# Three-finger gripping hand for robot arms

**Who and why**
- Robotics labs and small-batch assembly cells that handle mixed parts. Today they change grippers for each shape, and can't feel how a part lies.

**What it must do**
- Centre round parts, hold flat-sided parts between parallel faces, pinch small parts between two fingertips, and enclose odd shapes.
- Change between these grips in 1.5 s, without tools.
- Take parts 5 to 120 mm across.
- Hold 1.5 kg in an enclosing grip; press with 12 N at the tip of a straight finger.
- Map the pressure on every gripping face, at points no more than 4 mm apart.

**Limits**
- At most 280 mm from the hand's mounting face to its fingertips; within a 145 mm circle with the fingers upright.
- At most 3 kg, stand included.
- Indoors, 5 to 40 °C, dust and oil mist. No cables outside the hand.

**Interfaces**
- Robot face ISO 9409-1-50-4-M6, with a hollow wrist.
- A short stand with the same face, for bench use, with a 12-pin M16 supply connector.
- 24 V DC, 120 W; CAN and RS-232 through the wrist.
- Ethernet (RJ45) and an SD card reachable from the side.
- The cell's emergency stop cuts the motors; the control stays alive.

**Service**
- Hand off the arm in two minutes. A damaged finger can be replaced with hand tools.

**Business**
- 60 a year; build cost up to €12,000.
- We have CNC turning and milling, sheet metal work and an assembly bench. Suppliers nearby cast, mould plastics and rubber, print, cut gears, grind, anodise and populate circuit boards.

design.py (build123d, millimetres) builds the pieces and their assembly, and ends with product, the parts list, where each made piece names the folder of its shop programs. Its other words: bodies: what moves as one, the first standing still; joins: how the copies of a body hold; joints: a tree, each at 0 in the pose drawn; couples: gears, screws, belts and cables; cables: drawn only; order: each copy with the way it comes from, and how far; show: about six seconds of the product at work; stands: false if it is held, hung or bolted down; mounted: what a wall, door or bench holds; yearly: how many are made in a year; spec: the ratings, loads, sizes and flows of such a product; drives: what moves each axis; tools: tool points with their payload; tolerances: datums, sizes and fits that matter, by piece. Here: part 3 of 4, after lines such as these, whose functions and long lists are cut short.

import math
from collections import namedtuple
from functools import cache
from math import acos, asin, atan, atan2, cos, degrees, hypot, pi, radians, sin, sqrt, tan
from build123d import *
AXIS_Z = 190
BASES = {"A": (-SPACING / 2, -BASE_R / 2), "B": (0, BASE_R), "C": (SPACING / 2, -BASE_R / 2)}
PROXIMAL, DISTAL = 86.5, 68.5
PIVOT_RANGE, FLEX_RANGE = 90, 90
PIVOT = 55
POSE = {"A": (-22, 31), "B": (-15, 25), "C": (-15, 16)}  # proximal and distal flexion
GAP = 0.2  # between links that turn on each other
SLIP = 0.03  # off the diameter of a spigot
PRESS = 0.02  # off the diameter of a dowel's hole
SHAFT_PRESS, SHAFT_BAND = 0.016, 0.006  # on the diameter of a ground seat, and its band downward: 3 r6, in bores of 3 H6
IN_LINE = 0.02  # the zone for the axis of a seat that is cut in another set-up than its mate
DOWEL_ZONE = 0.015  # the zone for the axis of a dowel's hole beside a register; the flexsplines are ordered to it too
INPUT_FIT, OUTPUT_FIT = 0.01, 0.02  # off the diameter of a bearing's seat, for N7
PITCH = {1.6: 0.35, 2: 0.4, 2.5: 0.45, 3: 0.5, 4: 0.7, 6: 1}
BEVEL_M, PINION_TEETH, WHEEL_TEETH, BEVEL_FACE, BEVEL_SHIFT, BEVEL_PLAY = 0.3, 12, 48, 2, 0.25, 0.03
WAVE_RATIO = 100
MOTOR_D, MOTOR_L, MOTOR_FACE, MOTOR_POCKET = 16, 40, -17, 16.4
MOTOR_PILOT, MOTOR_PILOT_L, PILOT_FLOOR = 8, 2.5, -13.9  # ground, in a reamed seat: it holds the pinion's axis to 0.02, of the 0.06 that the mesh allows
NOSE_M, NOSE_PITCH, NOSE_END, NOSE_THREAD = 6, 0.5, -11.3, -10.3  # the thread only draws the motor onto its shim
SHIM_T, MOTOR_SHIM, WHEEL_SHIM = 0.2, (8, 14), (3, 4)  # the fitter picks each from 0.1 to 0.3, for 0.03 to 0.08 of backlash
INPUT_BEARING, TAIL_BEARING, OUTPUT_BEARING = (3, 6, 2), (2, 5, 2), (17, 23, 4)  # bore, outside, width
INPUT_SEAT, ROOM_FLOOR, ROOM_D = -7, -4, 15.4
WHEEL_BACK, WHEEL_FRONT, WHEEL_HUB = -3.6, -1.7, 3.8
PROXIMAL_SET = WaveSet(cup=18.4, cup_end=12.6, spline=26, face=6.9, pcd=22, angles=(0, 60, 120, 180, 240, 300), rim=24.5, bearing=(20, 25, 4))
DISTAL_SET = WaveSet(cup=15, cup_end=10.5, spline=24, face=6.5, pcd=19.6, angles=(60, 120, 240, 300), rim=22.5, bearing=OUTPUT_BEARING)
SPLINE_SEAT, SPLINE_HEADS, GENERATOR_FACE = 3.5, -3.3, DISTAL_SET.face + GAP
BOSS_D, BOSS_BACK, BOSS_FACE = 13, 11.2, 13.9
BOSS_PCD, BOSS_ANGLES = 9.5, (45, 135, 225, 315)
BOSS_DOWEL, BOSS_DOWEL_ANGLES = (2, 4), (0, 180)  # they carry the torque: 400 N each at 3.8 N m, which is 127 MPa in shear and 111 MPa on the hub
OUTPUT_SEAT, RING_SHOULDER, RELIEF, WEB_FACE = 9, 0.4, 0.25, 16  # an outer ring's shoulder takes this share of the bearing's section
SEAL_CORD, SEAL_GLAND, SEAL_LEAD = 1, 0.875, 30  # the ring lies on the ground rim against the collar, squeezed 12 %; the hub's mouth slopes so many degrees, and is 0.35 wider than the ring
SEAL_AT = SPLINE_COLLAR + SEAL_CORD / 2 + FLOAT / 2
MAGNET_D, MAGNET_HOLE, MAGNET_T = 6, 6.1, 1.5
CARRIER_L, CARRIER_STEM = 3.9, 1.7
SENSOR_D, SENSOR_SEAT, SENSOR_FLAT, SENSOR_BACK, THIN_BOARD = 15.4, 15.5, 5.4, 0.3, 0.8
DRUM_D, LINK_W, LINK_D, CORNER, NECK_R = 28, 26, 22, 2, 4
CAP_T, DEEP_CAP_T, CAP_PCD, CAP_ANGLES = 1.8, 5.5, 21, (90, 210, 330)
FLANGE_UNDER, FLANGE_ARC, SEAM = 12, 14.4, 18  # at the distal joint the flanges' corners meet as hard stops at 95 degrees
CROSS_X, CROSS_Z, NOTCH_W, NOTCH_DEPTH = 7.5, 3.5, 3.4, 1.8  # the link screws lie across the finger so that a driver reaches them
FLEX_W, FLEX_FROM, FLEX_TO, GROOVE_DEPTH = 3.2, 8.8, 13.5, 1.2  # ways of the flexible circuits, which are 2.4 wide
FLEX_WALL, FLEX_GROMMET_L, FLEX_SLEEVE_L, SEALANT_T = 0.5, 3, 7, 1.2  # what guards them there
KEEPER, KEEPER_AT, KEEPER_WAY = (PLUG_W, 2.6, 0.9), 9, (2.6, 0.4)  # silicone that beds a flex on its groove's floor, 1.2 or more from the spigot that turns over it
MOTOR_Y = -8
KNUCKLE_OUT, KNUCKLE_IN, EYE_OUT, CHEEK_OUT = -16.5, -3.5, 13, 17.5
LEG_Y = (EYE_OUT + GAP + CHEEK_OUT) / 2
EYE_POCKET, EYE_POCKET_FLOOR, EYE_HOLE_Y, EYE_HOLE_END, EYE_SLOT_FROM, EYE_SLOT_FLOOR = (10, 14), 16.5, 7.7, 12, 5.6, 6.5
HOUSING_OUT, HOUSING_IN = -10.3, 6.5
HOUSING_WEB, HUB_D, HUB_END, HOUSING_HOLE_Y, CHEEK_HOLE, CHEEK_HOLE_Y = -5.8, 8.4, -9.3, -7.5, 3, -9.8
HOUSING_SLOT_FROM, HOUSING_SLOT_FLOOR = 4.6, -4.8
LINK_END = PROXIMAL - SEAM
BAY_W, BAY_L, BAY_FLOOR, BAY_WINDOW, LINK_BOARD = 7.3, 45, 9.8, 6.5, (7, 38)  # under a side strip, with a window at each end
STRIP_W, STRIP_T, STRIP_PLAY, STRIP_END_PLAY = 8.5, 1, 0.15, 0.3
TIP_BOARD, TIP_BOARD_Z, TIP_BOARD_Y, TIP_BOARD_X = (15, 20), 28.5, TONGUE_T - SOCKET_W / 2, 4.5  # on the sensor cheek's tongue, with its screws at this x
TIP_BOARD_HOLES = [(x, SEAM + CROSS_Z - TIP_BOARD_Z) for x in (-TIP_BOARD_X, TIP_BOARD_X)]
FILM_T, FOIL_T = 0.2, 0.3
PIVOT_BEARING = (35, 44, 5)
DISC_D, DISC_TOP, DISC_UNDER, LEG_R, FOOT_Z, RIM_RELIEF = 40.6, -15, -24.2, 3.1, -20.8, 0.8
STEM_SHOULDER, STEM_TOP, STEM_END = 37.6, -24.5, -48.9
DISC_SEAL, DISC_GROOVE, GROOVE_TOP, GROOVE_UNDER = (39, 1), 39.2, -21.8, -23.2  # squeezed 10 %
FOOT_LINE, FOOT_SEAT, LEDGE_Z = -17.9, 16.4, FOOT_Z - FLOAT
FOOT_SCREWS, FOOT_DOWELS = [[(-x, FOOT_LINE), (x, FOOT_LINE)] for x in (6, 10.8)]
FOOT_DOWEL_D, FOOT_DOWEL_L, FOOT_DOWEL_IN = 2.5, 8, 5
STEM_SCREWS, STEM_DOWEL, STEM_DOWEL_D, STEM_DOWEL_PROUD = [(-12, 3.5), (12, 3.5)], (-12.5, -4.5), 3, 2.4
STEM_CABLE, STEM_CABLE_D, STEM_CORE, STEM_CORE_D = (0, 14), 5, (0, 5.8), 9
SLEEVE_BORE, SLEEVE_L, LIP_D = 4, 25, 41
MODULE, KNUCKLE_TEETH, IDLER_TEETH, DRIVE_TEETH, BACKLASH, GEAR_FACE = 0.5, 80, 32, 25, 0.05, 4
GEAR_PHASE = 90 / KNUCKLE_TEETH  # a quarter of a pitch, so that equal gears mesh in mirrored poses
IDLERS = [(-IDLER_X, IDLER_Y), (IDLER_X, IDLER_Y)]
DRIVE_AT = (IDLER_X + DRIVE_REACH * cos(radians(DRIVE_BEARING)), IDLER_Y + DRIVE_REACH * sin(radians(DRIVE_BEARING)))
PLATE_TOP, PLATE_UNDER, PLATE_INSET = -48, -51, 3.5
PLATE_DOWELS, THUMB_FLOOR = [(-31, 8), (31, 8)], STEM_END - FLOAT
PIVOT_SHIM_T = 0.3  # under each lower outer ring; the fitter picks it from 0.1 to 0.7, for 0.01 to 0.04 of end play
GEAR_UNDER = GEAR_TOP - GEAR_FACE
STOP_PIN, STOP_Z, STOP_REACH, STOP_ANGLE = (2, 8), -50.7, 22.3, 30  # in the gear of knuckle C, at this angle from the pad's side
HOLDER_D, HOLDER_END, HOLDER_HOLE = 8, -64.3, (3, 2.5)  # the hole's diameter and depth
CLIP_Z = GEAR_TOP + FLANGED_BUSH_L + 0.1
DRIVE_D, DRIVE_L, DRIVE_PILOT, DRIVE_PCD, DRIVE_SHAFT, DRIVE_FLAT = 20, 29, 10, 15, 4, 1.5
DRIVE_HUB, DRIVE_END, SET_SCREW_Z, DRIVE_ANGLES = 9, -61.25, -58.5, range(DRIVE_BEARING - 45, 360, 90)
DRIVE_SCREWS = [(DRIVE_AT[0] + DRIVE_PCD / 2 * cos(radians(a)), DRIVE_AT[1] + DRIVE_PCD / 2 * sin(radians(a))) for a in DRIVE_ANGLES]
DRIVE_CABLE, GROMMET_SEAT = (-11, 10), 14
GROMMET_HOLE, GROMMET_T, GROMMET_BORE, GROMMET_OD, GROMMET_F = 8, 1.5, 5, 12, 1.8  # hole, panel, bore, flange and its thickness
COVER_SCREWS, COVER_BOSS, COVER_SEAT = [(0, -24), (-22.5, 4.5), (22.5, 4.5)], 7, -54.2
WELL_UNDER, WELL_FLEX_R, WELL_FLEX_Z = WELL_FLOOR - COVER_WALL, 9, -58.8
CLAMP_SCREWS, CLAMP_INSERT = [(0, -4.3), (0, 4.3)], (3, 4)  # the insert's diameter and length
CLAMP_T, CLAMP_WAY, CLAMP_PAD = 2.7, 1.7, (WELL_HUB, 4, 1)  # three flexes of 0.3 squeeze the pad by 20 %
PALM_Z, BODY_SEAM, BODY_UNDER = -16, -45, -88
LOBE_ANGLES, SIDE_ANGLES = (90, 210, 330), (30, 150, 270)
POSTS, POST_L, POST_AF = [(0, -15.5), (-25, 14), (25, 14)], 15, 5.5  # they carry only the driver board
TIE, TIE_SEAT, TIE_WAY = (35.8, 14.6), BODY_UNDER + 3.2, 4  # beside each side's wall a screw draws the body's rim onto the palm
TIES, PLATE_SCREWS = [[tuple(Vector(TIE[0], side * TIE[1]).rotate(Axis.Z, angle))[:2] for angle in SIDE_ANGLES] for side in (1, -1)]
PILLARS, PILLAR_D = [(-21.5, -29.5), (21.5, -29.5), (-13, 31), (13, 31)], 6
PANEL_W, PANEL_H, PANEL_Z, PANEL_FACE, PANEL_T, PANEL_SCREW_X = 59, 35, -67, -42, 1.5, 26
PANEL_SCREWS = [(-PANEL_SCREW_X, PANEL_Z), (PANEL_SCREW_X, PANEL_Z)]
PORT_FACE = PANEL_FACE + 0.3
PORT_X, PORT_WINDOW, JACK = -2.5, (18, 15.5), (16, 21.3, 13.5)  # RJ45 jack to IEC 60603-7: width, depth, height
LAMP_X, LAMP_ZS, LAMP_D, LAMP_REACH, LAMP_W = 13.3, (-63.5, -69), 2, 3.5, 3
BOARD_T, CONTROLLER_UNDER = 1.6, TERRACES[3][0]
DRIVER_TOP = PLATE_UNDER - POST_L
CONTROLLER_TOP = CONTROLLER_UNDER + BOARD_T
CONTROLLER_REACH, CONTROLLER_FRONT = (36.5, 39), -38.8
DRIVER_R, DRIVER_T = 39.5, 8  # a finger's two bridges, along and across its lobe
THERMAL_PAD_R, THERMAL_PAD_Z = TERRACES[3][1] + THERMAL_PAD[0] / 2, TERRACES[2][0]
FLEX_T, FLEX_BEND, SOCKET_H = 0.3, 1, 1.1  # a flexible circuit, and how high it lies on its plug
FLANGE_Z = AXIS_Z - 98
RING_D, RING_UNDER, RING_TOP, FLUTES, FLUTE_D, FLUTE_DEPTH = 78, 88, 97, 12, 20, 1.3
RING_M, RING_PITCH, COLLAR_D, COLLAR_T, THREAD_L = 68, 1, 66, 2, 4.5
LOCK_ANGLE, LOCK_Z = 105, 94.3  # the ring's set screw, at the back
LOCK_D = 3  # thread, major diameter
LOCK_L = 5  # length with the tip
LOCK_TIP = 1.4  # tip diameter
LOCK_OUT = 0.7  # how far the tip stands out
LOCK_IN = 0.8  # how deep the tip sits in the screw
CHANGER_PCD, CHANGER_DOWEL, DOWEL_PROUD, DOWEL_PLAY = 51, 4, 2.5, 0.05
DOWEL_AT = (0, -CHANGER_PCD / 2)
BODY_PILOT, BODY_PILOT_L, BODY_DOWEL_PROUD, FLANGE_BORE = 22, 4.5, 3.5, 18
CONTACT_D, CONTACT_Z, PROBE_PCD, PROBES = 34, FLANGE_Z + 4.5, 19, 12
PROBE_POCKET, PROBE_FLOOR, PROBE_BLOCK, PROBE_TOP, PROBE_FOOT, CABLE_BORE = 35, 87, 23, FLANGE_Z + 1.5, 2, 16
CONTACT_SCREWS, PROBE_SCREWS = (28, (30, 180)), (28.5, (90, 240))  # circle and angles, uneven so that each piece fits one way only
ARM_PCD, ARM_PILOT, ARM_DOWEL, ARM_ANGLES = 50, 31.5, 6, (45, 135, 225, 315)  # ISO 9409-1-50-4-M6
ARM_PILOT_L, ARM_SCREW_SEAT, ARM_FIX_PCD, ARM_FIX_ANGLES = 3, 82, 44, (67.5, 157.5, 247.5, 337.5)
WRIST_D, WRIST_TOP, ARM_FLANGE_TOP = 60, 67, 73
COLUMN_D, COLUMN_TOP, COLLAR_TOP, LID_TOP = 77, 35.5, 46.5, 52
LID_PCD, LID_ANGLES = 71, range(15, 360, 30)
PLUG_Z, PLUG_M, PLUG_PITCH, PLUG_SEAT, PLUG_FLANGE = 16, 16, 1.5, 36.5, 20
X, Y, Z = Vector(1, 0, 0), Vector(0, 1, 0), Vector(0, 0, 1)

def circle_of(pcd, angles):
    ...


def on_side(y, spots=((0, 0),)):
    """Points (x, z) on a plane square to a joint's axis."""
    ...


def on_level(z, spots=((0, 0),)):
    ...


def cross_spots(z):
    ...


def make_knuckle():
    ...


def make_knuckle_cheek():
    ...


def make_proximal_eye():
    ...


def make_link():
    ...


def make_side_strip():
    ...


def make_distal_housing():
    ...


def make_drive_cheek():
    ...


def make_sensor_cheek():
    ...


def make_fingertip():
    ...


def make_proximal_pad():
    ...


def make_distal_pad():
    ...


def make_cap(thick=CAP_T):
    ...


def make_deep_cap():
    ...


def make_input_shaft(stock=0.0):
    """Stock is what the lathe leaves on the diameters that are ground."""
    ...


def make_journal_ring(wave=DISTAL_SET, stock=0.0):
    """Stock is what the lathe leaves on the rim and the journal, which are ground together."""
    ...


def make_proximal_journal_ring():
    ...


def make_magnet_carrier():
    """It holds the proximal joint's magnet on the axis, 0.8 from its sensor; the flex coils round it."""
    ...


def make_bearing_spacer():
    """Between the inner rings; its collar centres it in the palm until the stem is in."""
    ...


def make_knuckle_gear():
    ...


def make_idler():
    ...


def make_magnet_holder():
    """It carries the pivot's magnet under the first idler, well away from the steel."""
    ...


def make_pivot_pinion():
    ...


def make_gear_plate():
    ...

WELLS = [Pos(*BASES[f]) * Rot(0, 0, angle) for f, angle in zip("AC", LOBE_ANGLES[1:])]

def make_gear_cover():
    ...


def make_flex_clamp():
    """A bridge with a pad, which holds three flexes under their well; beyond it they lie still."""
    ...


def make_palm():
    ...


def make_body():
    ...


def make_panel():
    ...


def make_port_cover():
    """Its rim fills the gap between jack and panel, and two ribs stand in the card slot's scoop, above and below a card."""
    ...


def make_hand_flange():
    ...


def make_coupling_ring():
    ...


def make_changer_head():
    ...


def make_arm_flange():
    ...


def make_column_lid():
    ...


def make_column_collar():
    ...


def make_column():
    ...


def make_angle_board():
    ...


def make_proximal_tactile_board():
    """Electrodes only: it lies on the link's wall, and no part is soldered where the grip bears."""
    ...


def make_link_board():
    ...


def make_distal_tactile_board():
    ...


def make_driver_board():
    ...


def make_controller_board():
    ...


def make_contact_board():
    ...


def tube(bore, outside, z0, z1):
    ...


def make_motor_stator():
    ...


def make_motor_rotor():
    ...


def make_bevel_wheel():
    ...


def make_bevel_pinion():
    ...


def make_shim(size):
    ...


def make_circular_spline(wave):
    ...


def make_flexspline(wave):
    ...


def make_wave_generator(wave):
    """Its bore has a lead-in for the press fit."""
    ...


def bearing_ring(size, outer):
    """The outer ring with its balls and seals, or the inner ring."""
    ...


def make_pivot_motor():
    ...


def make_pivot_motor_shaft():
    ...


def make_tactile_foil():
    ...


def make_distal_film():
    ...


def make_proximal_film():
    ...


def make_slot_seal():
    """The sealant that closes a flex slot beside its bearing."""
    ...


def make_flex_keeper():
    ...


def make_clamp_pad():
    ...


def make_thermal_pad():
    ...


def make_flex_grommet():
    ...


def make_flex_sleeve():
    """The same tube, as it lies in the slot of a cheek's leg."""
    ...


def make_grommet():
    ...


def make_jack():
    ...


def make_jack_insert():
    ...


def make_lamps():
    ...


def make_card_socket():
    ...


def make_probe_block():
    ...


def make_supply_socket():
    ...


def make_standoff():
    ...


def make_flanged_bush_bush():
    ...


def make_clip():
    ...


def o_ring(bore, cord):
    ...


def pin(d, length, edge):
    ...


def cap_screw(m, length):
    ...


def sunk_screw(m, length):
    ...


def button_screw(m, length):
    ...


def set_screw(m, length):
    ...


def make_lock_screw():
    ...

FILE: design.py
def make_lock_tip():
    with BuildPart() as tip:
        Cylinder(LOCK_TIP / 2, LOCK_OUT + LOCK_IN, align=(Align.CENTER, Align.CENTER, Align.MIN))
        chamfer(tip.edges().sort_by(Axis.Z)[0], 0.08 * LOCK_TIP)
    return tip.part


# ================================================================ where things stand
HAND = Pos(0, 0, AXIS_Z)
AXIAL, FLIP = Rot(-90, 0, 0), Rot(180, 0, 0)  # AXIAL lays a round piece's Z along a joint's axis
HEADING = {"A": 90 - PIVOT, "B": -90, "C": 90 + PIVOT}
KNUCKLES = [HAND * Pos(*BASES[f]) * Rot(0, 0, HEADING[f]) for f in "ABC"]
LINKS = [knuckle * Rot(0, POSE[f][0], 0) for knuckle, f in zip(KNUCKLES, "ABC")]
ELBOWS = [link * Pos(0, 0, PROXIMAL) for link in LINKS]
TIPS = [elbow * Rot(0, POSE[f][1], 0) for elbow, f in zip(ELBOWS, "ABC")]
PIVOTS = KNUCKLES[::2]
# The six gear trains, proximal A, B, C and then distal A, B, C
MOTORS = [knuckle * Pos(0, MOTOR_Y, 0) for knuckle in KNUCKLES] + ELBOWS
HOUSINGS = [motor * AXIAL for motor in MOTORS]
OUTPUTS = [link * Pos(0, MOTOR_Y, 0) * AXIAL for link in LINKS] + [tip * AXIAL for tip in TIPS]
WAVE_SETS = [PROXIMAL_SET] * 3 + [DISTAL_SET] * 3
SIDE_BEARINGS = [link * AXIAL * Pos(0, 0, EYE_OUT - OUTPUT_BEARING[2]) for link in LINKS] + [elbow * AXIAL * Pos(0, 0, HOUSING_OUT) for elbow in ELBOWS]
PROXIMAL_BEARINGS = [housing * Pos(0, 0, OUTPUT_SEAT) for housing in HOUSINGS[:3]]
OUTPUT_BEARINGS = [housing * Pos(0, 0, OUTPUT_SEAT) for housing in HOUSINGS[3:]] + SIDE_BEARINGS
INPUT_BEARINGS = [housing * Pos(0, 0, INPUT_SEAT) for housing in HOUSINGS]
TAIL_BEARINGS = [housing * Pos(0, 0, BOSS_FACE - TAIL_BEARING[2]) for housing in HOUSINGS]
PIVOT_BEARINGS = [knuckle * Pos(0, 0, z) for knuckle in PIVOTS for z in (STEM_TOP - PIVOT_BEARING[2], PLATE_TOP)]
SENSORS = [knuckle * Pos(0, EYE_OUT + GAP + SENSOR_BACK + THIN_BOARD, 0) * AXIAL * FLIP * Rot(0, 0, 180) for knuckle in KNUCKLES]
SENSORS += [tip * Pos(0, HOUSING_OUT - GAP - SENSOR_BACK - THIN_BOARD, 0) * AXIAL * Rot(0, 0, 180) for tip in TIPS]
CAPS = [knuckle * Pos(0, KNUCKLE_OUT, 0) * AXIAL * FLIP for knuckle in KNUCKLES]
CAPS += [tip * Pos(0, -LINK_W / 2, 0) * AXIAL * FLIP * Rot(0, 0, 180) for tip in TIPS] + [tip * Pos(0, WEB_FACE, 0) * AXIAL for tip in TIPS]
ON_CHEEK = Pos(0, CHEEK_OUT, 0) * AXIAL * Rot(0, 0, 180)
CAPS.append(KNUCKLES[1] * ON_CHEEK)  # the thumb's is flat, so that finger C closes past it
DEEP_CAPS = [knuckle * ON_CHEEK for knuckle in PIVOTS]
SLOT_SEALS = [link * Pos(0, EYE_OUT - SEALANT_T, 0) * AXIAL * Rot(0, 0, 180) for link in LINKS] + [elbow * Pos(0, HOUSING_OUT, 0) * AXIAL for elbow in ELBOWS]
KEEPERS = [link * Pos(0, EYE_SLOT_FLOOR, KEEPER_AT) * AXIAL for link in LINKS] + [elbow * Pos(0, HOUSING_SLOT_FLOOR, -KEEPER_AT) * AXIAL * FLIP for elbow in ELBOWS]
CLAMPS = [HAND * well * Pos(0, 0, WELL_UNDER) for well in WELLS]
FLEX_GROMMETS = [link * Pos(0, EYE_HOLE_Y, FLEX_TO + GAP) for link in LINKS] + [elbow * Pos(0, HOUSING_HOLE_Y, -FLEX_TO - GAP) * FLIP for elbow in ELBOWS]
MAGNETS = [output * Pos(0, 0, WEB_FACE + CARRIER_L - MAGNET_T) for output in OUTPUTS[:3]] + [housing * Pos(0, 0, HUB_END) for housing in HOUSINGS[3:]] + [HAND * Pos(*IDLERS[0], HOLDER_END)]
STOP = PIVOTS[1] * Rot(0, 0, STOP_ANGLE) * Pos(STOP_REACH - STOP_PIN[1], 0, STOP_Z) * Rot(0, 90, 0)
SLEEVE_END = GEAR_UNDER - 0.5
LOCK = Rot(0, 0, LOCK_ANGLE) * Pos(RING_M / 2, 0, LOCK_Z) * Rot(0, 90, 0)
ON_FRONT = Location(Plane((LINK_D / 2, 0, 0), x_dir=Y, z_dir=X))  # a flat piece on a link's inner face
IN_BAY = Pos(0, -BAY_FLOOR, PROXIMAL / 2) * AXIAL * FLIP  # the link board, its sockets outward
ON_TONGUE = Pos(0, TIP_BOARD_Y, TIP_BOARD_Z) * AXIAL * Rot(0, 0, 180)  # the distal tactile board
DRIVER_UNDER = DRIVER_TOP - BOARD_T
THERMAL_PADS = [HAND * Rot(0, 0, angle) * Pos(THERMAL_PAD_R, t, THERMAL_PAD_Z) for angle in LOBE_ANGLES for t in (-DRIVER_T, DRIVER_T)]


def meshed(at, teeth, mate_at, mate_teeth, mate_turn):
    """The turn of a spur gear whose gaps take its mate's teeth."""
    toward = degrees(atan2(at[1] - mate_at[1], at[0] - mate_at[0]))
    return toward + 180 + (180 + (toward - mate_turn) * mate_teeth) / teeth


IDLER_TURNS = [meshed(at, IDLER_TEETH, BASES[f], KNUCKLE_TEETH, HEADING[f] + GEAR_PHASE) for at, f in zip(IDLERS, "AC")]
DRIVE = HAND * Pos(*DRIVE_AT)
DRIVE_OUTPUT = DRIVE * Rot(0, 0, meshed(DRIVE_AT, DRIVE_TEETH, IDLERS[1], IDLER_TEETH, IDLER_TURNS[1]) % (360 / DRIVE_TEETH))


def facing(frame, points, out):
    """Places for screws whose heads look toward out."""
    return [frame * Location(Plane(p, z_dir=out)) for p in points]


def cross_screws(frames, z, y):
    return [place for frame in frames for side in (-1, 1) for place in facing(frame, on_side(side * y, cross_spots(z)), Y * side)]


def round_screws(frames, z, pcd, angles, out=Z):
    return [place for frame in frames for place in facing(frame, on_level(z, circle_of(pcd, angles)), out)]


def copies(piece, places):
    return [place * piece for place in places]


if __name__ == "__main__":
    assembly = Compound(children=[
        Pos() * make_column(),  # Column-1
        Pos() * make_column_collar(),  # Column collar-1
        Pos() * make_column_lid(),  # Column lid-1
        *copies(button_screw(3, 25), round_screws([Pos()], LID_TOP, LID_PCD, LID_ANGLES)),  # Lid screw
        Pos(0, PLUG_SEAT, PLUG_Z) * AXIAL * make_supply_socket(),  # Supply socket-1
        Pos() * make_arm_flange(),  # Arm flange-1
        *copies(sunk_screw(4, 12), round_screws([Pos()], ARM_FLANGE_TOP, ARM_FIX_PCD, ARM_FIX_ANGLES)),  # Arm flange screw
        Pos(ARM_PCD / 2, 0, WRIST_TOP) * pin(ARM_DOWEL, 12, 0.6),  # Arm dowel-1
        Pos() * make_changer_head(),  # Changer head-1
        *copies(cap_screw(6, 16), round_screws([Pos()], ARM_SCREW_SEAT, ARM_PCD, ARM_ANGLES)),  # Changer screw

        Pos(*DOWEL_AT, FLANGE_Z + DOWEL_PROUD) * FLIP * pin(CHANGER_DOWEL, 10, 0.4),  # Changer dowel-1
        Pos() * make_probe_block(),  # Probe block-1
        *copies(cap_screw(2, 6), round_screws([Pos()], PROBE_FLOOR + PROBE_FOOT, *PROBE_SCREWS)),  # Probe screw
        Pos() * make_coupling_ring(),  # Coupling ring-1
        LOCK * make_lock_screw(),  # Ring set screw-1
        LOCK * make_lock_tip(),  # Ring set screw tip-1
        Pos() * make_hand_flange(),  # Hand flange-1
        *copies(sunk_screw(4, 16), round_screws([Pos()], FLANGE_Z + GAP, CHANGER_PCD, LOBE_ANGLES, -Z)),  # Hand flange screw
        Pos(0, 0, CONTACT_Z) * make_contact_board(),  # Contact board-1
        *copies(cap_screw(2, 5), round_screws([Pos()], CONTACT_Z, *CONTACT_SCREWS, -Z)),  # Contact board screw
        HAND * make_body(),  # Body-1
        HAND * Pos(*DOWEL_AT, BODY_UNDER - BODY_DOWEL_PROUD) * pin(CHANGER_DOWEL, 8, 0.4),  # Body dowel-1
        *copies(cap_screw(3, 45), facing(HAND, on_level(TIE_SEAT, TIES), -Z)),  # Body screw
        HAND * make_panel(),  # Panel-1
        HAND * make_port_cover(),  # Port cover-1
        *copies(sunk_screw(2, 5), facing(HAND, on_side(PANEL_FACE, PANEL_SCREWS), -Y)),  # Panel screw
        HAND * Pos(0, 0, CONTROLLER_UNDER) * make_controller_board(),  # Controller board-1
        *copies(cap_screw(2.5, 6), facing(HAND, on_level(CONTROLLER_TOP, PILLARS), Z)),  # Controller screw
        HAND * Pos(PORT_X, PORT_FACE, CONTROLLER_TOP) * make_jack(),  # Ethernet jack-1
        HAND * Pos(PORT_X, PORT_FACE, CONTROLLER_TOP) * make_jack_insert(),  # Ethernet jack insert-1
        *copies(make_lamps(), [HAND * Pos(PORT_X + x, PORT_FACE, CONTROLLER_TOP) for x in (-LAMP_X, LAMP_X)]),  # Status lamps
        HAND * Pos(PORT_X, CONTROLLER_FRONT, CONTROLLER_UNDER) * make_card_socket(),  # Card socket-1
        HAND * Pos(0, 0, DRIVER_UNDER) * make_driver_board(),  # Driver board-1
        *copies(make_standoff(), [HAND * Pos(x, y, PLATE_UNDER) * FLIP for x, y in POSTS]),  # Standoff
        *copies(cap_screw(3, 6), facing(HAND, on_level(DRIVER_UNDER, POSTS), -Z)),  # Driver screw
        *copies(make_thermal_pad(), THERMAL_PADS),  # Thermal pad
        HAND * make_palm(),  # Palm-1
        HAND * make_gear_plate(),  # Gear plate-1
        *copies(cap_screw(3, 10), facing(HAND, on_level(PLATE_UNDER, PLATE_SCREWS), -Z)),  # Plate screw
        *copies(pin(STEM_DOWEL_D, 8, 0.3), [HAND * Pos(x, y, PLATE_TOP - 2.5) for x, y in PLATE_DOWELS]),  # Plate dowel
        HAND * Pos(*DRIVE_CABLE, PLATE_UNDER + GROMMET_T) * make_grommet(),  # Grommet-1
        *copies(bearing_ring(PIVOT_BEARING, True), PIVOT_BEARINGS),  # Pivot bearing outer
        *copies(bearing_ring(PIVOT_BEARING, False), PIVOT_BEARINGS),  # Pivot bearing inner
        *copies(make_bearing_spacer(), [knuckle * Pos(0, 0, PLATE_TOP + PIVOT_BEARING[2]) for knuckle in PIVOTS]),  # Bearing spacer
        *copies(tube(LIP_D, PIVOT_BEARING[1], -PIVOT_SHIM_T, 0), [HAND * Pos(*BASES[f], PLATE_TOP) for f in "AC"]),  # Pivot shim
        *copies(make_knuckle_gear(), [knuckle * Rot(0, 0, GEAR_PHASE) for knuckle in PIVOTS]),  # Knuckle gear
        STOP * pin(*STOP_PIN, 0.2),  # Stop pin-1
        *copies(cap_screw(3, 10), [place for knuckle in PIVOTS for place in facing(knuckle, on_level(GEAR_UNDER + 3.25, STEM_SCREWS), -Z)]),  # Gear screw
        *copies(cap_screw(3, 8), facing(KNUCKLES[1], on_level(PLATE_UNDER, STEM_SCREWS), -Z)),  # Thumb screw
        *copies(pin(STEM_DOWEL_D, 8, 0.3), [knuckle * Pos(*STEM_DOWEL, STEM_END - STEM_DOWEL_PROUD) for knuckle in KNUCKLES]),  # Stem dowel
        *copies(make_flanged_bush_bush(), [HAND * Pos(x, y, PLATE_UNDER) * FLIP for x, y in IDLERS]),  # Idler bush
        *copies(make_idler(), [HAND * Pos(*at) * Rot(0, 0, turn) for at, turn in zip(IDLERS, IDLER_TURNS)]),  # Idler
        *copies(make_clip(), [HAND * Pos(x, y, CLIP_Z) * Rot(0, 0, 90) for x, y in IDLERS]),  # Idler clip
        HAND * Pos(*IDLERS[0]) * make_magnet_holder(),  # Magnet holder-1
        DRIVE * Pos(0, 0, PLATE_TOP) * make_pivot_motor(),  # Pivot motor-1
        DRIVE_OUTPUT * Pos(0, 0, PLATE_TOP) * make_pivot_motor_shaft(),  # Pivot motor shaft-1
        *copies(sunk_screw(2, 6), facing(HAND, on_level(PLATE_UNDER, DRIVE_SCREWS), -Z)),  # Pivot motor screw
        DRIVE_OUTPUT * make_pivot_pinion(),  # Pivot pinion-1
        *copies(set_screw(3, 3), facing(DRIVE_OUTPUT, [(DRIVE_FLAT + 3, 0, SET_SCREW_Z)], X)),  # Pinion set screw
        HAND * make_gear_cover(),  # Gear cover-1
        *copies(cap_screw(2.5, 6), facing(HAND, on_level(COVER_SEAT, COVER_SCREWS), -Z)),  # Cover screw
        *copies(tube(2, CLAMP_INSERT[0], -CLAMP_INSERT[1], 0), [place for clamp in CLAMPS for place in facing(clamp, on_level(0, CLAMP_SCREWS), -Z)]),  # Clamp insert
        *copies(make_flex_clamp(), CLAMPS),  # Flex clamp
        *copies(make_clamp_pad(), [clamp * Pos(0, 0, -3 * FLEX_T) for clamp in CLAMPS]),  # Clamp pad
        *copies(sunk_screw(2, 6), [place for clamp in CLAMPS for place in facing(clamp, on_level(-CLAMP_T, CLAMP_SCREWS), -Z)]),  # Clamp screw
        *copies(make_knuckle(), KNUCKLES),  # Knuckle
        *copies(o_ring(*DISC_SEAL), [knuckle * Pos(0, 0, (GROOVE_TOP + GROOVE_UNDER) / 2) for knuckle in KNUCKLES]),  # Knuckle seal
        *copies(make_knuckle_cheek(), KNUCKLES),  # Knuckle cheek
        *copies(pin(FOOT_DOWEL_D, FOOT_DOWEL_L, 0.25), [place for knuckle in KNUCKLES for place in facing(knuckle, on_side(EYE_OUT + GAP - FOOT_DOWEL_IN, FOOT_DOWELS), Y)]),  # Cheek dowel
        *copies(cap_screw(2, 8), [place for knuckle in KNUCKLES for place in facing(knuckle, on_side(FOOT_SEAT, FOOT_SCREWS), Y)]),  # Cheek screw
        *copies(make_proximal_eye(), LINKS),  # Proximal eye
        *copies(make_link(), LINKS),  # Link
        *copies(make_side_strip(), [link * Pos(0, side * (LINK_W - STRIP_T) / 2, PROXIMAL / 2) for link in LINKS for side in (-1, 1)]),  # Side strip
        *copies(make_distal_housing(), ELBOWS),  # Distal housing
        *copies(make_drive_cheek(), TIPS),  # Drive cheek
        *copies(make_sensor_cheek(), TIPS),  # Sensor cheek
        *copies(make_fingertip(), TIPS),  # Fingertip
        *copies(cap_screw(1.6, 5), cross_screws(LINKS + TIPS, SEAM + CROSS_Z, LINK_W / 2 - NOTCH_DEPTH)),  # Link screw
        *copies(sunk_screw(1.6, 6), cross_screws(LINKS, LINK_END - CROSS_Z, LINK_W / 2)),  # Housing screw
        *copies(make_proximal_tactile_board(), [link * Pos(THIN_BOARD, 0, PROXIMAL / 2) * ON_FRONT * FLIP for link in LINKS]),  # Proximal tactile board
        *copies(make_proximal_film(), [link * Pos(THIN_BOARD, 0, PROXIMAL / 2) * ON_FRONT for link in LINKS]),  # Proximal sensing film
        *copies(make_proximal_pad(), [link * Pos(0, 0, PROXIMAL / 2) * ON_FRONT for link in LINKS]),  # Proximal pad
        *copies(make_link_board(), [link * IN_BAY for link in LINKS]),  # Link board
        *copies(make_distal_tactile_board(), [tip * ON_TONGUE for tip in TIPS]),  # Distal tactile board
        *copies(cap_screw(1.6, 4), [place for tip in TIPS for place in facing(tip * ON_TONGUE, on_level(THIN_BOARD, TIP_BOARD_HOLES), Z)]),  # Tactile board screw
        *copies(make_tactile_foil(), TIPS),  # Tactile foil
        *copies(make_distal_film(), TIPS),  # Distal sensing film
        *copies(make_distal_pad(), TIPS),  # Distal pad
        *copies(make_motor_stator(), MOTORS),  # Motor stator
        *copies(make_motor_rotor(), MOTORS),  # Motor rotor
        *copies(make_shim(MOTOR_SHIM), [motor * Pos(0, 0, MOTOR_FACE) for motor in MOTORS]),  # Motor shim
        *copies(make_bevel_pinion(), MOTORS),  # Bevel pinion
        *copies(make_shim(WHEEL_SHIM), [bearing * Pos(0, 0, INPUT_BEARING[2]) for bearing in INPUT_BEARINGS]),  # Wheel shim
        *copies(make_bevel_wheel(), HOUSINGS),  # Bevel wheel
        *copies(make_input_shaft(), HOUSINGS),  # Input shaft
        *copies(bearing_ring(INPUT_BEARING, True), INPUT_BEARINGS),  # Input bearing outer
        *copies(bearing_ring(INPUT_BEARING, False), INPUT_BEARINGS),  # Input bearing inner
        *copies(bearing_ring(TAIL_BEARING, True), TAIL_BEARINGS),  # Tail bearing outer
        *copies(bearing_ring(TAIL_BEARING, False), TAIL_BEARINGS),  # Tail bearing inner
        *copies(make_wave_generator(PROXIMAL_SET), HOUSINGS[:3]),  # Proximal wave generator
        *copies(make_circular_spline(PROXIMAL_SET), HOUSINGS[:3]),  # Proximal circular spline
        *copies(make_flexspline(PROXIMAL_SET), OUTPUTS[:3]),  # Proximal flexspline
        *copies(make_proximal_journal_ring(), HOUSINGS[:3]),  # Proximal journal ring
        *copies(make_wave_generator(DISTAL_SET), HOUSINGS[3:]),  # Wave generator
        *copies(make_circular_spline(DISTAL_SET), HOUSINGS[3:]),  # Circular spline
        *copies(make_flexspline(DISTAL_SET), OUTPUTS[3:]),  # Flexspline
        *copies(make_journal_ring(), HOUSINGS[3:]),  # Journal ring
        *copies(cap_screw(1.6, 12), [place for housing, wave in zip(HOUSINGS, WAVE_SETS) for place in round_screws([housing], SPLINE_HEADS, wave.pcd, wave.angles, -Z)]),  # Spline screw
        *copies(pin(*BOSS_DOWEL, 0.2), round_screws(OUTPUTS, BOSS_FACE - BOSS_DOWEL[1] / 2, BOSS_PCD, BOSS_DOWEL_ANGLES)),  # Flexspline dowel
        *copies(sunk_screw(2, 5), round_screws(OUTPUTS, WEB_FACE, BOSS_PCD, BOSS_ANGLES)),  # Flexspline screw
        *copies(bearing_ring(PROXIMAL_SET.bearing, True), PROXIMAL_BEARINGS),  # Proximal output bearing outer
        *copies(bearing_ring(PROXIMAL_SET.bearing, False), PROXIMAL_BEARINGS),  # Proximal output bearing inner
        *copies(bearing_ring(OUTPUT_BEARING, True), OUTPUT_BEARINGS),  # Output bearing outer
        *copies(bearing_ring(OUTPUT_BEARING, False), OUTPUT_BEARINGS),  # Output bearing inner
        *copies(o_ring(PROXIMAL_SET.rim, SEAL_CORD), [output * Pos(0, 0, SEAL_AT) for output in OUTPUTS[:3]]),  # Proximal joint seal
        *copies(o_ring(DISTAL_SET.rim, SEAL_CORD), [output * Pos(0, 0, SEAL_AT) for output in OUTPUTS[3:]]),  # Joint seal
        *copies(make_magnet_carrier(), [output * Pos(0, 0, WEB_FACE) * FLIP for output in OUTPUTS[:3]]),  # Magnet carrier
        *copies(pin(MAGNET_D, MAGNET_T, 0.15), MAGNETS),  # Short magnet
        *copies(make_angle_board(), SENSORS),  # Angle board
        *copies(make_flex_keeper(), KEEPERS),  # Flex keeper
        *copies(make_slot_seal(), SLOT_SEALS),  # Slot seal
        *copies(make_flex_grommet(), FLEX_GROMMETS),  # Flex grommet
        *copies(make_flex_sleeve(), [knuckle * Pos(0, LEG_Y, FOOT_Z) for knuckle in KNUCKLES]),  # Flex sleeve
        *copies(tube(SLEEVE_BORE, STEM_CABLE_D - SLIP, 0, SLEEVE_L), [knuckle * Pos(*STEM_CABLE, SLEEVE_END) for knuckle in KNUCKLES]),  # Cable sleeve
        *copies(make_cap(), CAPS),  # Cap
        *copies(sunk_screw(1.6, 4), round_screws(CAPS, CAP_T, CAP_PCD, CAP_ANGLES)),  # Cap screw
        *copies(make_deep_cap(), DEEP_CAPS),  # Deep cap
        *copies(sunk_screw(1.6, 8), round_screws(DEEP_CAPS, DEEP_CAP_T, CAP_PCD, CAP_ANGLES)),  # Deep cap screw
    ])


# ================================================================ product
def nth(piece, k, each=1):
    """The names of a piece's copies in the k-th finger, joint or cap, which has so many each."""
    return [f"{piece}-{k * each + n + 1}" for n in range(each)]


def one(piece, k=0):
    return f"{piece}-{k + 1}"


def of_set(piece, k):
    """The copy in the k-th joint of a piece that comes in the two sizes of the strain wave sets."""
    return one(f"Proximal {piece.lower()}", k) if k < 3 else one(piece, k - 3)


def spline_screws(k):
    first = sum(len(wave.angles) for wave in WAVE_SETS[:k])
    return [one("Spline screw", first + n) for n in range(len(WAVE_SETS[k].angles))]


def point(frame, *at):
    return [round(v, 4) for v in (frame * Pos(*at)).position]


def way(frame, direction):
    return [round(v, 6) for v in (frame * Pos(direction)).position - frame.position]


def thread(male, d, z0, z1, at=(0, 0), pitch=None):
    return {"male": male, "d": d, "pitch": pitch or PITCH[d], "from": [*at, z0], "to": [*at, z1]}


def made(name, material, finish, **more):
    return {name: {"folder": name.lower().replace(" ", "_"), "material": material, "finish": finish, **more}}


def bought(name, what, material, finish, grams, **more):
    return {name: {"bought": what, "material": material, "finish": finish, "grams": grams, **more}}


def bearing(name, kind, code, size, grams):
    what = f"{kind} ball bearing {code}, {size[0]} x {size[1]} x {size[2]}"
    return {**bought(f"{name} outer", what, "bearing steel", "bright steel", 0.7 * grams), **bought(f"{name} inner", what, "bearing steel", "bright steel", 0.3 * grams)}


def small_sunk(name, length):
    return bought(name, f"countersunk screw DIN 965 M1.6x{length}", "stainless steel", "stainless steel", 0.02 * length, threads=[thread(True, 1.6, -0.7, -length)])


ALU, HARD_ALU, BRIGHT, BLUE = "aluminium 6061-T6", "aluminium 7075-T6", "aluminium", "#123f9a plastic"
MOTOR = "brushless motor 16 x 40, 24 V, 9 mN m at 0.6 A continuous, 0.7 A peak, 15000 rpm, Hall sensors, ground pilot 8, nose M6 x 0.5"
# A gear maker builds the reducers to order, in sizes between his 20 and 30 mm sets, since the larger doesn't go into the drum; their ratings are estimates
# The proximal one has 0.79 of the 30 mm set's ratings, by the cube of its pitch diameter, 18.8 against 20.3
PROXIMAL_REDUCER = "strain wave reducer, cup component set made to order, 26 across, input bore 3 H6, 100 to 1, 2.6 N m average, 3.8 N m repeated peak, 7.1 N m momentary"
BOSS_THREADS = [thread(False, 2, BOSS_BACK, BOSS_FACE, at) for at in circle_of(BOSS_PCD, BOSS_ANGLES)]
REDUCER = "strain wave reducer, cup component set made to order, 24 across, input bore 3 H6, 100 to 1, 2.4 N m repeated peak"
JACK_NAME = "RJ45 jack with magnetics, surface mount for reflow, its shield on four through-hole legs"
LOCK_SCREW = "set screw with brass tip M3 x 5, socket 1.5"
FILM = f"pressure-conductive rubber film, {FILM_T} thick, cut to size"
SEALANT = "neutral-cure silicone sealant"
GEAR_MOTOR = "flat brushless planetary gear motor 20 x 29, 24 V, 104 to 1, 0.5 N m, 45 rpm, 0.6 A, Hall sensors"
PIECES = {
    **made("Column", ALU, "#a9aca4 anodised aluminium"), **made("Column collar", ALU, "#b4b6ac anodised aluminium"), **made("Column lid", ALU, "#b4b6ac anodised aluminium"),
    **made("Arm flange", HARD_ALU, "#b4b6ac anodised aluminium"), **made("Changer head", ALU, "#b4b6ac anodised aluminium"),
    **made("Coupling ring", ALU, "#1560d0 anodised aluminium", threads=[thread(False, RING_M, FLANGE_Z - 0.2, RING_TOP, pitch=RING_PITCH)]),
    **made("Hand flange", ALU, BRIGHT, threads=[thread(True, RING_M, FLANGE_Z, FLANGE_Z + THREAD_L, pitch=RING_PITCH)]),
    **made("Body", ALU, BRIGHT), **made("Palm", ALU, BRIGHT), **made("Panel", "aluminium 5052-H32", "#6f7168 anodised aluminium"), **made("Gear plate", HARD_ALU, BRIGHT), **made("Bearing spacer", ALU, BRIGHT),
    **made("Knuckle gear", "alloy steel 42CrMo4", "blackened steel"), **made("Idler", "alloy steel 42CrMo4", "blackened steel"), **made("Pivot pinion", "alloy steel 42CrMo4", "blackened steel"),
    **made("Knuckle", HARD_ALU, BRIGHT), **made("Knuckle cheek", HARD_ALU, BRIGHT), **made("Proximal eye", HARD_ALU, BRIGHT), **made("Link", HARD_ALU, BRIGHT),
    **made("Distal housing", HARD_ALU, BRIGHT), **made("Drive cheek", HARD_ALU, BRIGHT), **made("Sensor cheek", HARD_ALU, BRIGHT), **made("Fingertip", HARD_ALU, BRIGHT),
    **made("Cap", ALU, BRIGHT), **made("Deep cap", ALU, BRIGHT), **made("Side strip", ALU, "#0f3a86 anodised aluminium"),
    **made("Input shaft", "stainless steel 303", "stainless steel"), **made("Journal ring", "stainless steel 303", "stainless steel"),
    **made("Proximal pad", "rubber NBR", BLUE), **made("Distal pad", "rubber NBR", BLUE), **made("Port cover", "rubber NBR", "black rubber"),
    **{name: entry for board in ("Angle", "Proximal tactile", "Distal tactile", "Driver", "Controller", "Contact") for name, entry in made(f"{board} board", "FR4", "green plastic").items()},
    **made("Magnet holder", ALU, BRIGHT), **made("Magnet carrier", ALU, BRIGHT), **made("Link board", "FR4", "green plastic"),
    **made("Proximal journal ring", "stainless steel 303", "stainless steel"), **made("Gear cover", "PA12", "white plastic"), **made("Flex clamp", "PA12", "white plastic"),
    **bought("Motor stator", MOTOR, "steel and copper", "blackened steel", 33, threads=[thread(True, NOSE_M, MOTOR_FACE + MOTOR_PILOT_L, NOSE_END, pitch=NOSE_PITCH)]),
    **bought("Motor rotor", MOTOR, "steel and neodymium", "steel", 7),
    **bought("Bevel pinion", "bevel gear, module 0.3, 12 teeth, for 4 to 1, D-bore, hardened steel", "steel", "steel", 0.25),
    **bought("Bevel wheel", "bevel gear, module 0.3, 48 teeth, for 4 to 1, bore 3 H6, hardened steel", "steel", "steel", 2.3),
    **bought("Motor shim", "shim ring 8 x 14 x 0.2, steel, DIN 988", "steel", "bright steel", 0.16), **bought("Wheel shim", "precision shim 3 x 4 x 0.2, stainless steel", "stainless steel", "bright steel", 0.01),
    **bought("Pivot shim", f"precision shim {LIP_D} x {PIVOT_BEARING[1]} x {PIVOT_SHIM_T}, stainless steel", "stainless steel", "bright steel", 0.47),
    **bought("Circular spline", REDUCER, "alloy steel", "grey steel", 6.5), **bought("Wave generator", REDUCER, "bearing steel", "bright steel", 3),
    **bought("Flexspline", REDUCER, "alloy steel", "bright steel", 3.3, threads=BOSS_THREADS),
    **bought("Proximal circular spline", PROXIMAL_REDUCER, "alloy steel", "grey steel", 6.8), **bought("Proximal wave generator", PROXIMAL_REDUCER, "bearing steel", "bright steel", 5.2),
    **bought("Proximal flexspline", PROXIMAL_REDUCER, "alloy steel", "bright steel", 3.7, threads=BOSS_THREADS),
    **bearing("Proximal output bearing", "shielded", "ET2520", PROXIMAL_SET.bearing, 3.5),
    **bearing("Input bearing", "open", "MR63", INPUT_BEARING, 0.25), **bearing("Tail bearing", "open", "MR52", TAIL_BEARING, 0.2),
    **bearing("Output bearing", "sealed", "6703", OUTPUT_BEARING, 4), **bearing("Pivot bearing", "sealed", "6707", PIVOT_BEARING, 15),
    **bought("Pivot motor", GEAR_MOTOR, "steel and copper", "grey steel", 48, threads=[thread(False, 2, 0, 4, at) for at in circle_of(DRIVE_PCD, DRIVE_ANGLES)]),
    **bought("Pivot motor shaft", GEAR_MOTOR, "steel", "steel", 2),
    **bought("Idler bush", "flanged plain bush 4 x 5.5 x 6, flange 9.5, plastic", "filled pa6 with solid lubricant", "dark grey plastic", 0.15),
    **bought("Standoff", "male-female hexagon standoff M3 x 15 + 6, 5.5 across flats, brass", "brass", "brass", 3.34, threads=[thread(True, 3, -0.75, -6), thread(False, 3, POST_L, POST_L - 6)]),
    **bought("Tactile foil", "electrode foil of a tactile sensor, 6 x 13 cells at 3.4 mm, flexible, with a 22-way tail", "polyimide", "#b87333 plastic", 0.5),
    **bought("Proximal sensing film", FILM, "carbon-filled silicone rubber", "black rubber", 0.25), **bought("Distal sensing film", FILM, "carbon-filled silicone rubber", "black rubber", 0.25),
    **bought("Short magnet", "neodymium magnet 6 x 1.5, magnetised across its diameter", "neodymium", "nickel", 0.32),
    **bought("Stop pin", "hardened dowel pin 2 m6 x 8, steel, ISO 8734", "hardened steel", "bright steel", 0.2),
    **bought("Grommet", "rubber grommet for an 8 mm hole, 8 x 5, 1.5 mm panel", "rubber", "black rubber", 0.5, flexible=True),
    # These two are slit, and go round the flex once its plug is through; a dab of sealant fixes flex and sleeve
    **bought("Flex grommet", "silicone sleeve 4 x 3, 3 long, slit", "silicone", "white rubber", 0.02), **bought("Flex sleeve", "silicone sleeve 4 x 3, 7 long, slit", "silicone", "white rubber", 0.04),
    **bought("Cable sleeve", "silicone sleeve 5 x 4, 25 long", "silicone", "white rubber", 0.2),
    **bought("Slot seal", SEALANT, "silicone", "grey rubber", 0.01), **bought("Flex keeper", SEALANT, "silicone", "grey rubber", 0.01),
    **bought("Clamp pad", "self-adhesive silicone pad 6 x 4 x 1", "silicone", "white rubber", 0.03),
    **bought("Thermal pad", "self-adhesive thermal gap pad 12 x 4 x 3, ultra-soft, insulating, 5 W/m K", "silicone", "grey rubber", 0.45),
    **bought("Ring set screw", LOCK_SCREW, "steel, 45H", "black steel", 0.15, threads=[thread(True, LOCK_D, LOCK_OUT, LOCK_L)]), **bought("Ring set screw tip", LOCK_SCREW, "brass", "brass", 0.02),
    **bought("Ethernet jack", JACK_NAME, "brass and LCP", "nickel", 4.5),
    **bought("Ethernet jack insert", JACK_NAME, "LCP", "black plastic", 0.3),
    **bought("Status lamps", "two-high LED indicator, surface mount for reflow, 2 mm, green, 2 V 5 mA", "PA9T", "#d8e8c8 plastic", 0.4),
    **bought("Card socket", "SD card socket, push-push, with stand-off", "LCP and steel", "black plastic", 3.2),
    **bought("Probe block", "spring probe block with keyed header, 12 ways, 3 A each, 30 V", "PEEK and gold-plated brass", "black plastic", 7),
    **bought("Supply socket", "circular connector, 12 pins, panel, front mount M16, 30 V, 3 A", "brass, nickel plated", "nickel", 18, threads=[thread(True, PLUG_M, -10, 0, pitch=PLUG_PITCH)]),
    **small_sunk("Cap screw", 4), **small_sunk("Housing screw", 6), **small_sunk("Deep cap screw", 8),
    # Every screw is set with medium thread locker; the O-rings are 50 Shore and greased; the caps, the panel and the cheeks' feet lie on a film of sealant, which also closes the gaps round the lamps
    "Lid screw": {"bought": "ISO7380 M3x25", "finish": "stainless steel"},
    **{name: {"bought": size} for name, size in {
        "Arm flange screw": "ISO10642 M4x12", "Arm dowel": "ISO2338 6x12", "Changer screw": "ISO4762 M6x16", "Changer dowel": "ISO2338 4x10",
        "Probe screw": "ISO4762 M2x6", "Hand flange screw": "ISO10642 M4x16", "Contact board screw": "ISO4762 M2x5", "Body screw": "ISO4762 M3x45", "Panel screw": "ISO10642 M2x5",
        "Controller screw": "ISO4762 M2.5x6", "Gear screw": "ISO4762 M3x10", "Thumb screw": "ISO4762 M3x8", "Stem dowel": "ISO2338 3x8", "Plate dowel": "ISO2338 3x8", "Idler clip": "DIN6799 3.2",
        "Pivot motor screw": "ISO10642 M2x6", "Pinion set screw": "ISO4026 M3x3", "Knuckle seal": "ORING 39x1", "Cheek screw": "ISO4762 M2x8", "Link screw": "ISO4762 M1.6x5",
        "Spline screw": "ISO4762 M1.6x12", "Flexspline screw": "ISO10642 M2x5", "Joint seal": "ORING 22.5x1", "Body dowel": "ISO2338 4x8", "Cheek dowel": "ISO2338 2.5x8",
        "Plate screw": "ISO4762 M3x10", "Driver screw": "ISO4762 M3x6", "Tactile board screw": "ISO4762 M1.6x4", "Flexspline dowel": "ISO2338 2x4", "Proximal joint seal": "ORING 24.5x1",
        "Cover screw": "ISO4762 M2.5x6", "Clamp insert": "INSERT M2x4", "Clamp screw": "ISO10642 M2x6"}.items()},
}

# ---------------------------------------------------------------- bodies, joints and drives
FLEXIONS = [f"{joint} {f}" for joint in ("proximal", "distal") for f in "ABC"]
KNUCKLE_BODIES = ["knuckle A", "frame", "knuckle C"]
HOUSING_BODIES = KNUCKLE_BODIES + [f"link {f}" for f in "ABC"]
OUTPUT_BODIES = [f"{link} {f}" for link in ("link", "tip") for f in "ABC"]
BODIES = {"frame": ["Column-1"], **{name: [] for name in HOUSING_BODIES + OUTPUT_BODIES if name != "frame"}}
JOINS, JOINTS, COUPLES, DRIVES = [], [], [], []


def hinge(name, on, moves, frame, axis, **more):
    return {"name": name, "type": "hinge", "on": on, "moves": moves, "at": point(frame, 0, 0, 0), "axis": way(frame, axis), **more}


for k, (f, name, axis) in enumerate((("A", "pivot A", -Z), ("C", "pivot", Z))):
    inner, outer = nth("Pivot bearing inner", k, 2), nth("Pivot bearing outer", k, 2)
    BODIES[f"knuckle {f}"] += [one("Knuckle gear", k), *nth("Gear screw", k, 2), one("Bearing spacer", k), *inner]  # the gear clamps both inner rings and their spacer
    BODIES[f"idler {f}"] = [one("Idler", k), one("Idler clip", k)]
    JOINTS += [hinge(name, "frame", f"knuckle {f}", PIVOTS[k], axis, range=[-PIVOT, PIVOT_RANGE - PIVOT]), hinge(f"idler {f}", "frame", f"idler {f}", HAND * Pos(*IDLERS[k]), Z)]
    JOINS += [[ring, "Palm-1", "press"] for ring in outer] + [[one("Plate dowel", k), "Palm-1", "press"]]
    JOINS += [[one("Idler bush", k), "Gear plate-1", "press"], [one("Idler clip", k), one("Idler", k), "snap"]]
    JOINS += [[insert, "Gear cover-1", "press"] for insert in nth("Clamp insert", k, 2)] + [[one("Clamp pad", k), one("Flex clamp", k), "glue"]]
BODIES["idler A"] += ["Magnet holder-1", "Short magnet-7"]
BODIES["knuckle C"].append("Stop pin-1")
BODIES["pivot motor"] = ["Pivot motor shaft-1", "Pivot pinion-1", "Pinion set screw-1"]
JOINTS.append(hinge("pivot motor", "frame", "pivot motor", DRIVE, Z))
COUPLES += [
    {"follows": "idler C", "drive": "pivot", "ratio": -KNUCKLE_TEETH / IDLER_TEETH, "between": ["Idler-2", "Knuckle gear-2"]},
    {"follows": "pivot motor", "drive": "idler C", "ratio": -IDLER_TEETH / DRIVE_TEETH, "between": ["Pivot pinion-1", "Idler-2"]},
    {"follows": "idler A", "drive": "idler C", "ratio": -1, "between": ["Idler-1", "Idler-2"]},
    {"follows": "pivot A", "drive": "idler A", "ratio": IDLER_TEETH / KNUCKLE_TEETH, "between": ["Knuckle gear-1", "Idler-1"]}]
# 0.5 N m x 80 / 25 x 0.85 = 1.36 N m, less 0.12 for two greased seals, leave 1.2 N m for the two fingers together; 45 rpm give 84 degrees a second
# The stop pin bears 63 N at that torque, and keeps the idler's sensor within one turn
DRIVES.append({"joint": "pivot", "by": ["Pivot motor-1", "Pivot motor shaft-1"], "rated": 1.2, "peak": 1.2, "speed": 80, "brake": False})

for k, name in enumerate(FLEXIONS):
    housing, output, f, distal = HOUSING_BODIES[k], OUTPUT_BODIES[k], k % 3, k >= 3
    case, hub, cheek = (one(piece, f) for piece in (("Distal housing", "Drive cheek", "Sensor cheek") if distal else ("Knuckle", "Proximal eye", "Knuckle cheek")))
    generator, cup, journal, outer, inner = (of_set(piece, k) for piece in ("Wave generator", "Flexspline", "Journal ring", "Output bearing outer", "Output bearing inner"))
    side_outer, side_inner, dowels = one("Output bearing outer", k + 3), one("Output bearing inner", k + 3), nth("Flexspline dowel", k, 2)
    BODIES[housing] += [case, one("Motor stator", k), one("Motor shim", k), one("Input bearing outer", k), of_set("Circular spline", k), journal, *spline_screws(k), inner]
    BODIES[output] += [hub, cup, *dowels, *nth("Flexspline screw", k, 4), one("Tail bearing outer", k), outer, of_set("Joint seal", k)]
    BODIES[output if distal else housing] += [cheek, side_inner, one("Angle board", k)]
    magnet, guards = one("Short magnet", k), [one(piece, k) for piece in ("Flex grommet", "Flex keeper", "Slot seal")]
    BODIES[housing if distal else output] += [side_outer, magnet, *guards]
    BODIES[f"{name} input"] = [generator, *[one(piece, k) for piece in ("Input shaft", "Bevel wheel", "Wheel shim", "Input bearing inner", "Tail bearing inner")]]
    BODIES[f"{name} rotor"] = [one("Motor rotor", k), one("Bevel pinion", k)]
    angle = POSE["ABC"[f]][distal]
    # The thumb closes fully between A and C when these face each other, and they close past it when they stand side by side; elsewhere the controller keeps the fingers apart
    clear = {} if distal else {"after": {"pivot": (PIVOT_RANGE if f == 1 else 0) - PIVOT}}
    JOINTS += [hinge(name, housing, output, MOTORS[k], Y, range=[-FLEX_RANGE - angle, FLEX_RANGE - angle], **clear),
               hinge(f"{name} input", housing, f"{name} input", MOTORS[k], Y), hinge(f"{name} rotor", housing, f"{name} rotor", MOTORS[k], Z)]
    COUPLES += [{"follows": f"{name} input", "drive": name, "ratio": -WAVE_RATIO, "between": [generator, cup], "unit": True},
                {"follows": f"{name} rotor", "drive": f"{name} input", "ratio": -WHEEL_TEETH / PINION_TEETH, "between": [one("Bevel pinion", k), one("Bevel wheel", k)]}]
    # 9 mN m x 4 x 100 x 0.6 = 2.16 N m, less 0.04 for the seal, hold a grip at standstill; the distal motor is given two thirds of that current; 14000 rpm give 210 degrees a second
    # The driver limits the peak to 2.4 N m, which takes 0.68 A; the controller slows a finger before it closes on a part
    # From outside, a proximal reducer meets 2.8 N m (full grip and payload) and 3.6 N m (the distal joint's full grip at the tip), both under its repeated peak
    DRIVES.append({"joint": name, "by": [one("Motor stator", k), one("Motor rotor", k)], "rated": 1.4 if distal else 2.1, "peak": 2.4, "speed": 210, "brake": False})
    JOINS += [[piece, one("Input shaft", k), "press"] for piece in (one("Bevel wheel", k), generator, one("Input bearing inner", k))]
    JOINS += [[piece, cup, "press"] for piece in (one("Tail bearing outer", k), *dowels)]
    JOINS += [[one("Input bearing outer", k), case, "press"], [outer, hub, "press"], [side_outer, case if distal else hub, "press"]]
    # These inner rings slide on with a retaining compound that a puller parts
    JOINS += [[one("Tail bearing inner", k), one("Input shaft", k), "glue"], [inner, journal, "glue"], [side_inner, cheek, "glue"]]
    JOINS += [[one("Bevel pinion", k), one("Motor rotor", k), "glue"], [one("Angle board", k), cheek, "glue"], *[[piece, case if distal else hub, "glue"] for piece in guards]]
    JOINS.append([magnet, case if distal else one("Magnet carrier", f), "glue"])

CHEEK_CAPS = [(one(cap, k), nth(f"{cap} screw", k, 3)) for cap, k in (("Deep cap", 0), ("Cap", 9), ("Deep cap", 1))]
for k, f in enumerate("ABC"):
    BODIES[KNUCKLE_BODIES[k]] += [one("Knuckle seal", k), one("Stem dowel", k), one("Cable sleeve", k), one("Flex sleeve", k), *nth("Cheek dowel", k, 2), *nth("Cheek screw", k, 2),
                                  one("Cap", k), *nth("Cap screw", k, 3), CHEEK_CAPS[k][0], *CHEEK_CAPS[k][1]]
    BODIES[f"link {f}"] += [one("Link", k), *nth("Side strip", k, 2), *nth("Link screw", k, 4), *nth("Housing screw", k, 4), one("Magnet carrier", k), one("Link board", k),
                            one("Proximal tactile board", k), one("Proximal sensing film", k), one("Proximal pad", k)]
    BODIES[f"tip {f}"] += [one("Fingertip", k), *nth("Link screw", k + 3, 4), one("Distal tactile board", k), *nth("Tactile board screw", k, 2), one("Tactile foil", k), one("Distal sensing film", k), one("Distal pad", k),
                           one("Cap", k + 3), *nth("Cap screw", k + 3, 3), one("Cap", k + 6), *nth("Cap screw", k + 6, 3)]
    JOINS += [[one(a, k), one(b, k), "glue"] for a, b in (("Proximal tactile board", "Link"), ("Proximal pad", "Link"), ("Tactile foil", "Fingertip"), ("Distal pad", "Fingertip"))]
    JOINS += [[one(a, k), one(b, k), "glue"] for a, b in (("Proximal sensing film", "Proximal pad"), ("Distal sensing film", "Distal pad"))]
    JOINS += [[one(a, k), one(b, k), "glue"] for a, b in (("Cable sleeve", "Knuckle"), ("Flex sleeve", "Knuckle cheek"), ("Magnet carrier", "Proximal eye"))]
    JOINS += [[piece, one("Link", k), "glue"] for piece in (*nth("Side strip", k, 2), one("Link board", k))]  # on adhesive tape, to be prised off
    JOINS += [[dowel, one("Knuckle", k), "press"] for dowel in (one("Stem dowel", k), *nth("Cheek dowel", k, 2))]
JOINS += [["Short magnet-7", "Magnet holder-1", "glue"], ["Magnet holder-1", "Idler-1", "glue"], ["Stop pin-1", "Knuckle gear-2", "glue"], ["Grommet-1", "Gear plate-1", "snap"]]
JOINS += [["Arm dowel-1", "Arm flange-1", "press"], ["Changer dowel-1", "Changer head-1", "press"], ["Body dowel-1", "Body-1", "press"], ["Port cover-1", "Panel-1", "press"]]
JOINS += [[part, "Controller board-1", "solder"] for part in ("Ethernet jack-1", "Status lamps-1", "Status lamps-2", "Card socket-1")]
JOINS += [[pad, "Body-1", "glue"] for pad in nth("Thermal pad", 0, len(THERMAL_PADS))]


# ---------------------------------------------------------------- tolerances
def placed(points, d, zone=DOWEL_ZONE):
    """Round fits of one size, each by a point on its axis."""
    return [{"at": list(at), "d": d, "position": zone} for at in points]


def boss_fits(y):
    """In a joint's output whose motor stands at y: the register and the dowel holes, which all take the flexspline at once."""
    dowels = on_side(y + (BOSS_FACE + WEB_FACE) / 2, circle_of(BOSS_PCD, BOSS_DOWEL_ANGLES))
    return [{**fit, "size": "H7"} for fit in placed(on_side(y + BOSS_FACE - GAP), BOSS_D) + placed(dowels, BOSS_DOWEL[0])]


def arm_fits(pilot, dowel, z):
    """The centring diameter of the ISO 9409-1 face, and its dowel hole at the height z."""
    return placed(on_level(ARM_FLANGE_TOP - 1), pilot, IN_LINE) + placed(on_level(z, circle_of(ARM_PCD, [0])), dowel)


TOLERANCES = {name: {"general": "ISO 2768-mK", "features": fits} for name, fits in {
    "Proximal eye": boss_fits(MOTOR_Y) + placed(on_side(EYE_OUT - 1), OUTPUT_BEARING[1] - OUTPUT_FIT, IN_LINE), "Drive cheek": boss_fits(0),
    "Knuckle": placed(on_side(EYE_OUT - 1, FOOT_DOWELS), FOOT_DOWEL_D - PRESS), "Knuckle cheek": placed(on_side(EYE_OUT + 1, FOOT_DOWELS), FOOT_DOWEL_D),
    "Input shaft": [{"at": [(INPUT_BEARING[0] + SHAFT_PRESS) / 2, 0, z], "size": [-SHAFT_BAND, 0]} for z in (WHEEL_BACK, SPLINE_SEAT + 1)],
    "Arm flange": arm_fits(ARM_PILOT, ARM_DOWEL - PRESS, ARM_FLANGE_TOP - 1), "Changer head": arm_fits(ARM_PILOT - SLIP, ARM_DOWEL, ARM_FLANGE_TOP + 1)}.items()}


# ---------------------------------------------------------------- order of assembly
def put(names, frame=None, direction=Z, travel=30):
    step = {"put": [names] if isinstance(names, str) else names}
    return step if frame is None else {**step, "from": way(frame, direction), "travel": travel}


def rings(name, k):
    return [one(f"{name} outer", k), one(f"{name} inner", k)]


def gear_train_steps(k):
    """Into a joint's housing: input shaft and motor, whose mesh is shimmed while it lies open; then strain-wave set, journal and seal."""
    frame, name = MOTORS[k], FLEXIONS[k]
    return [
        put(rings("Input bearing", k), frame, Y), put(f"@{name} shaft", frame, Y),  # a sleeve through the hole behind it backs the inner ring
        put(f"@{name} motor", frame, -Z, 60), put(f"@{name} set", frame, Y), put(rings("Tail bearing", k), frame, Y),
        put(of_set("Journal ring", k), frame, Y), put(spline_screws(k), frame, -Y), put(of_set("Joint seal", k), frame, Y)]


def side_bearing_steps(k, out):
    """The flex is bedded in its groove, the second output bearing goes in over it, and the slot beside that is sealed."""
    return [{"put": [one("Flex keeper", k)], "in_place": "poured"}, put(rings("Output bearing", k + 3), MOTORS[k], out), {"put": [one("Slot seal", k)], "in_place": "poured"}]
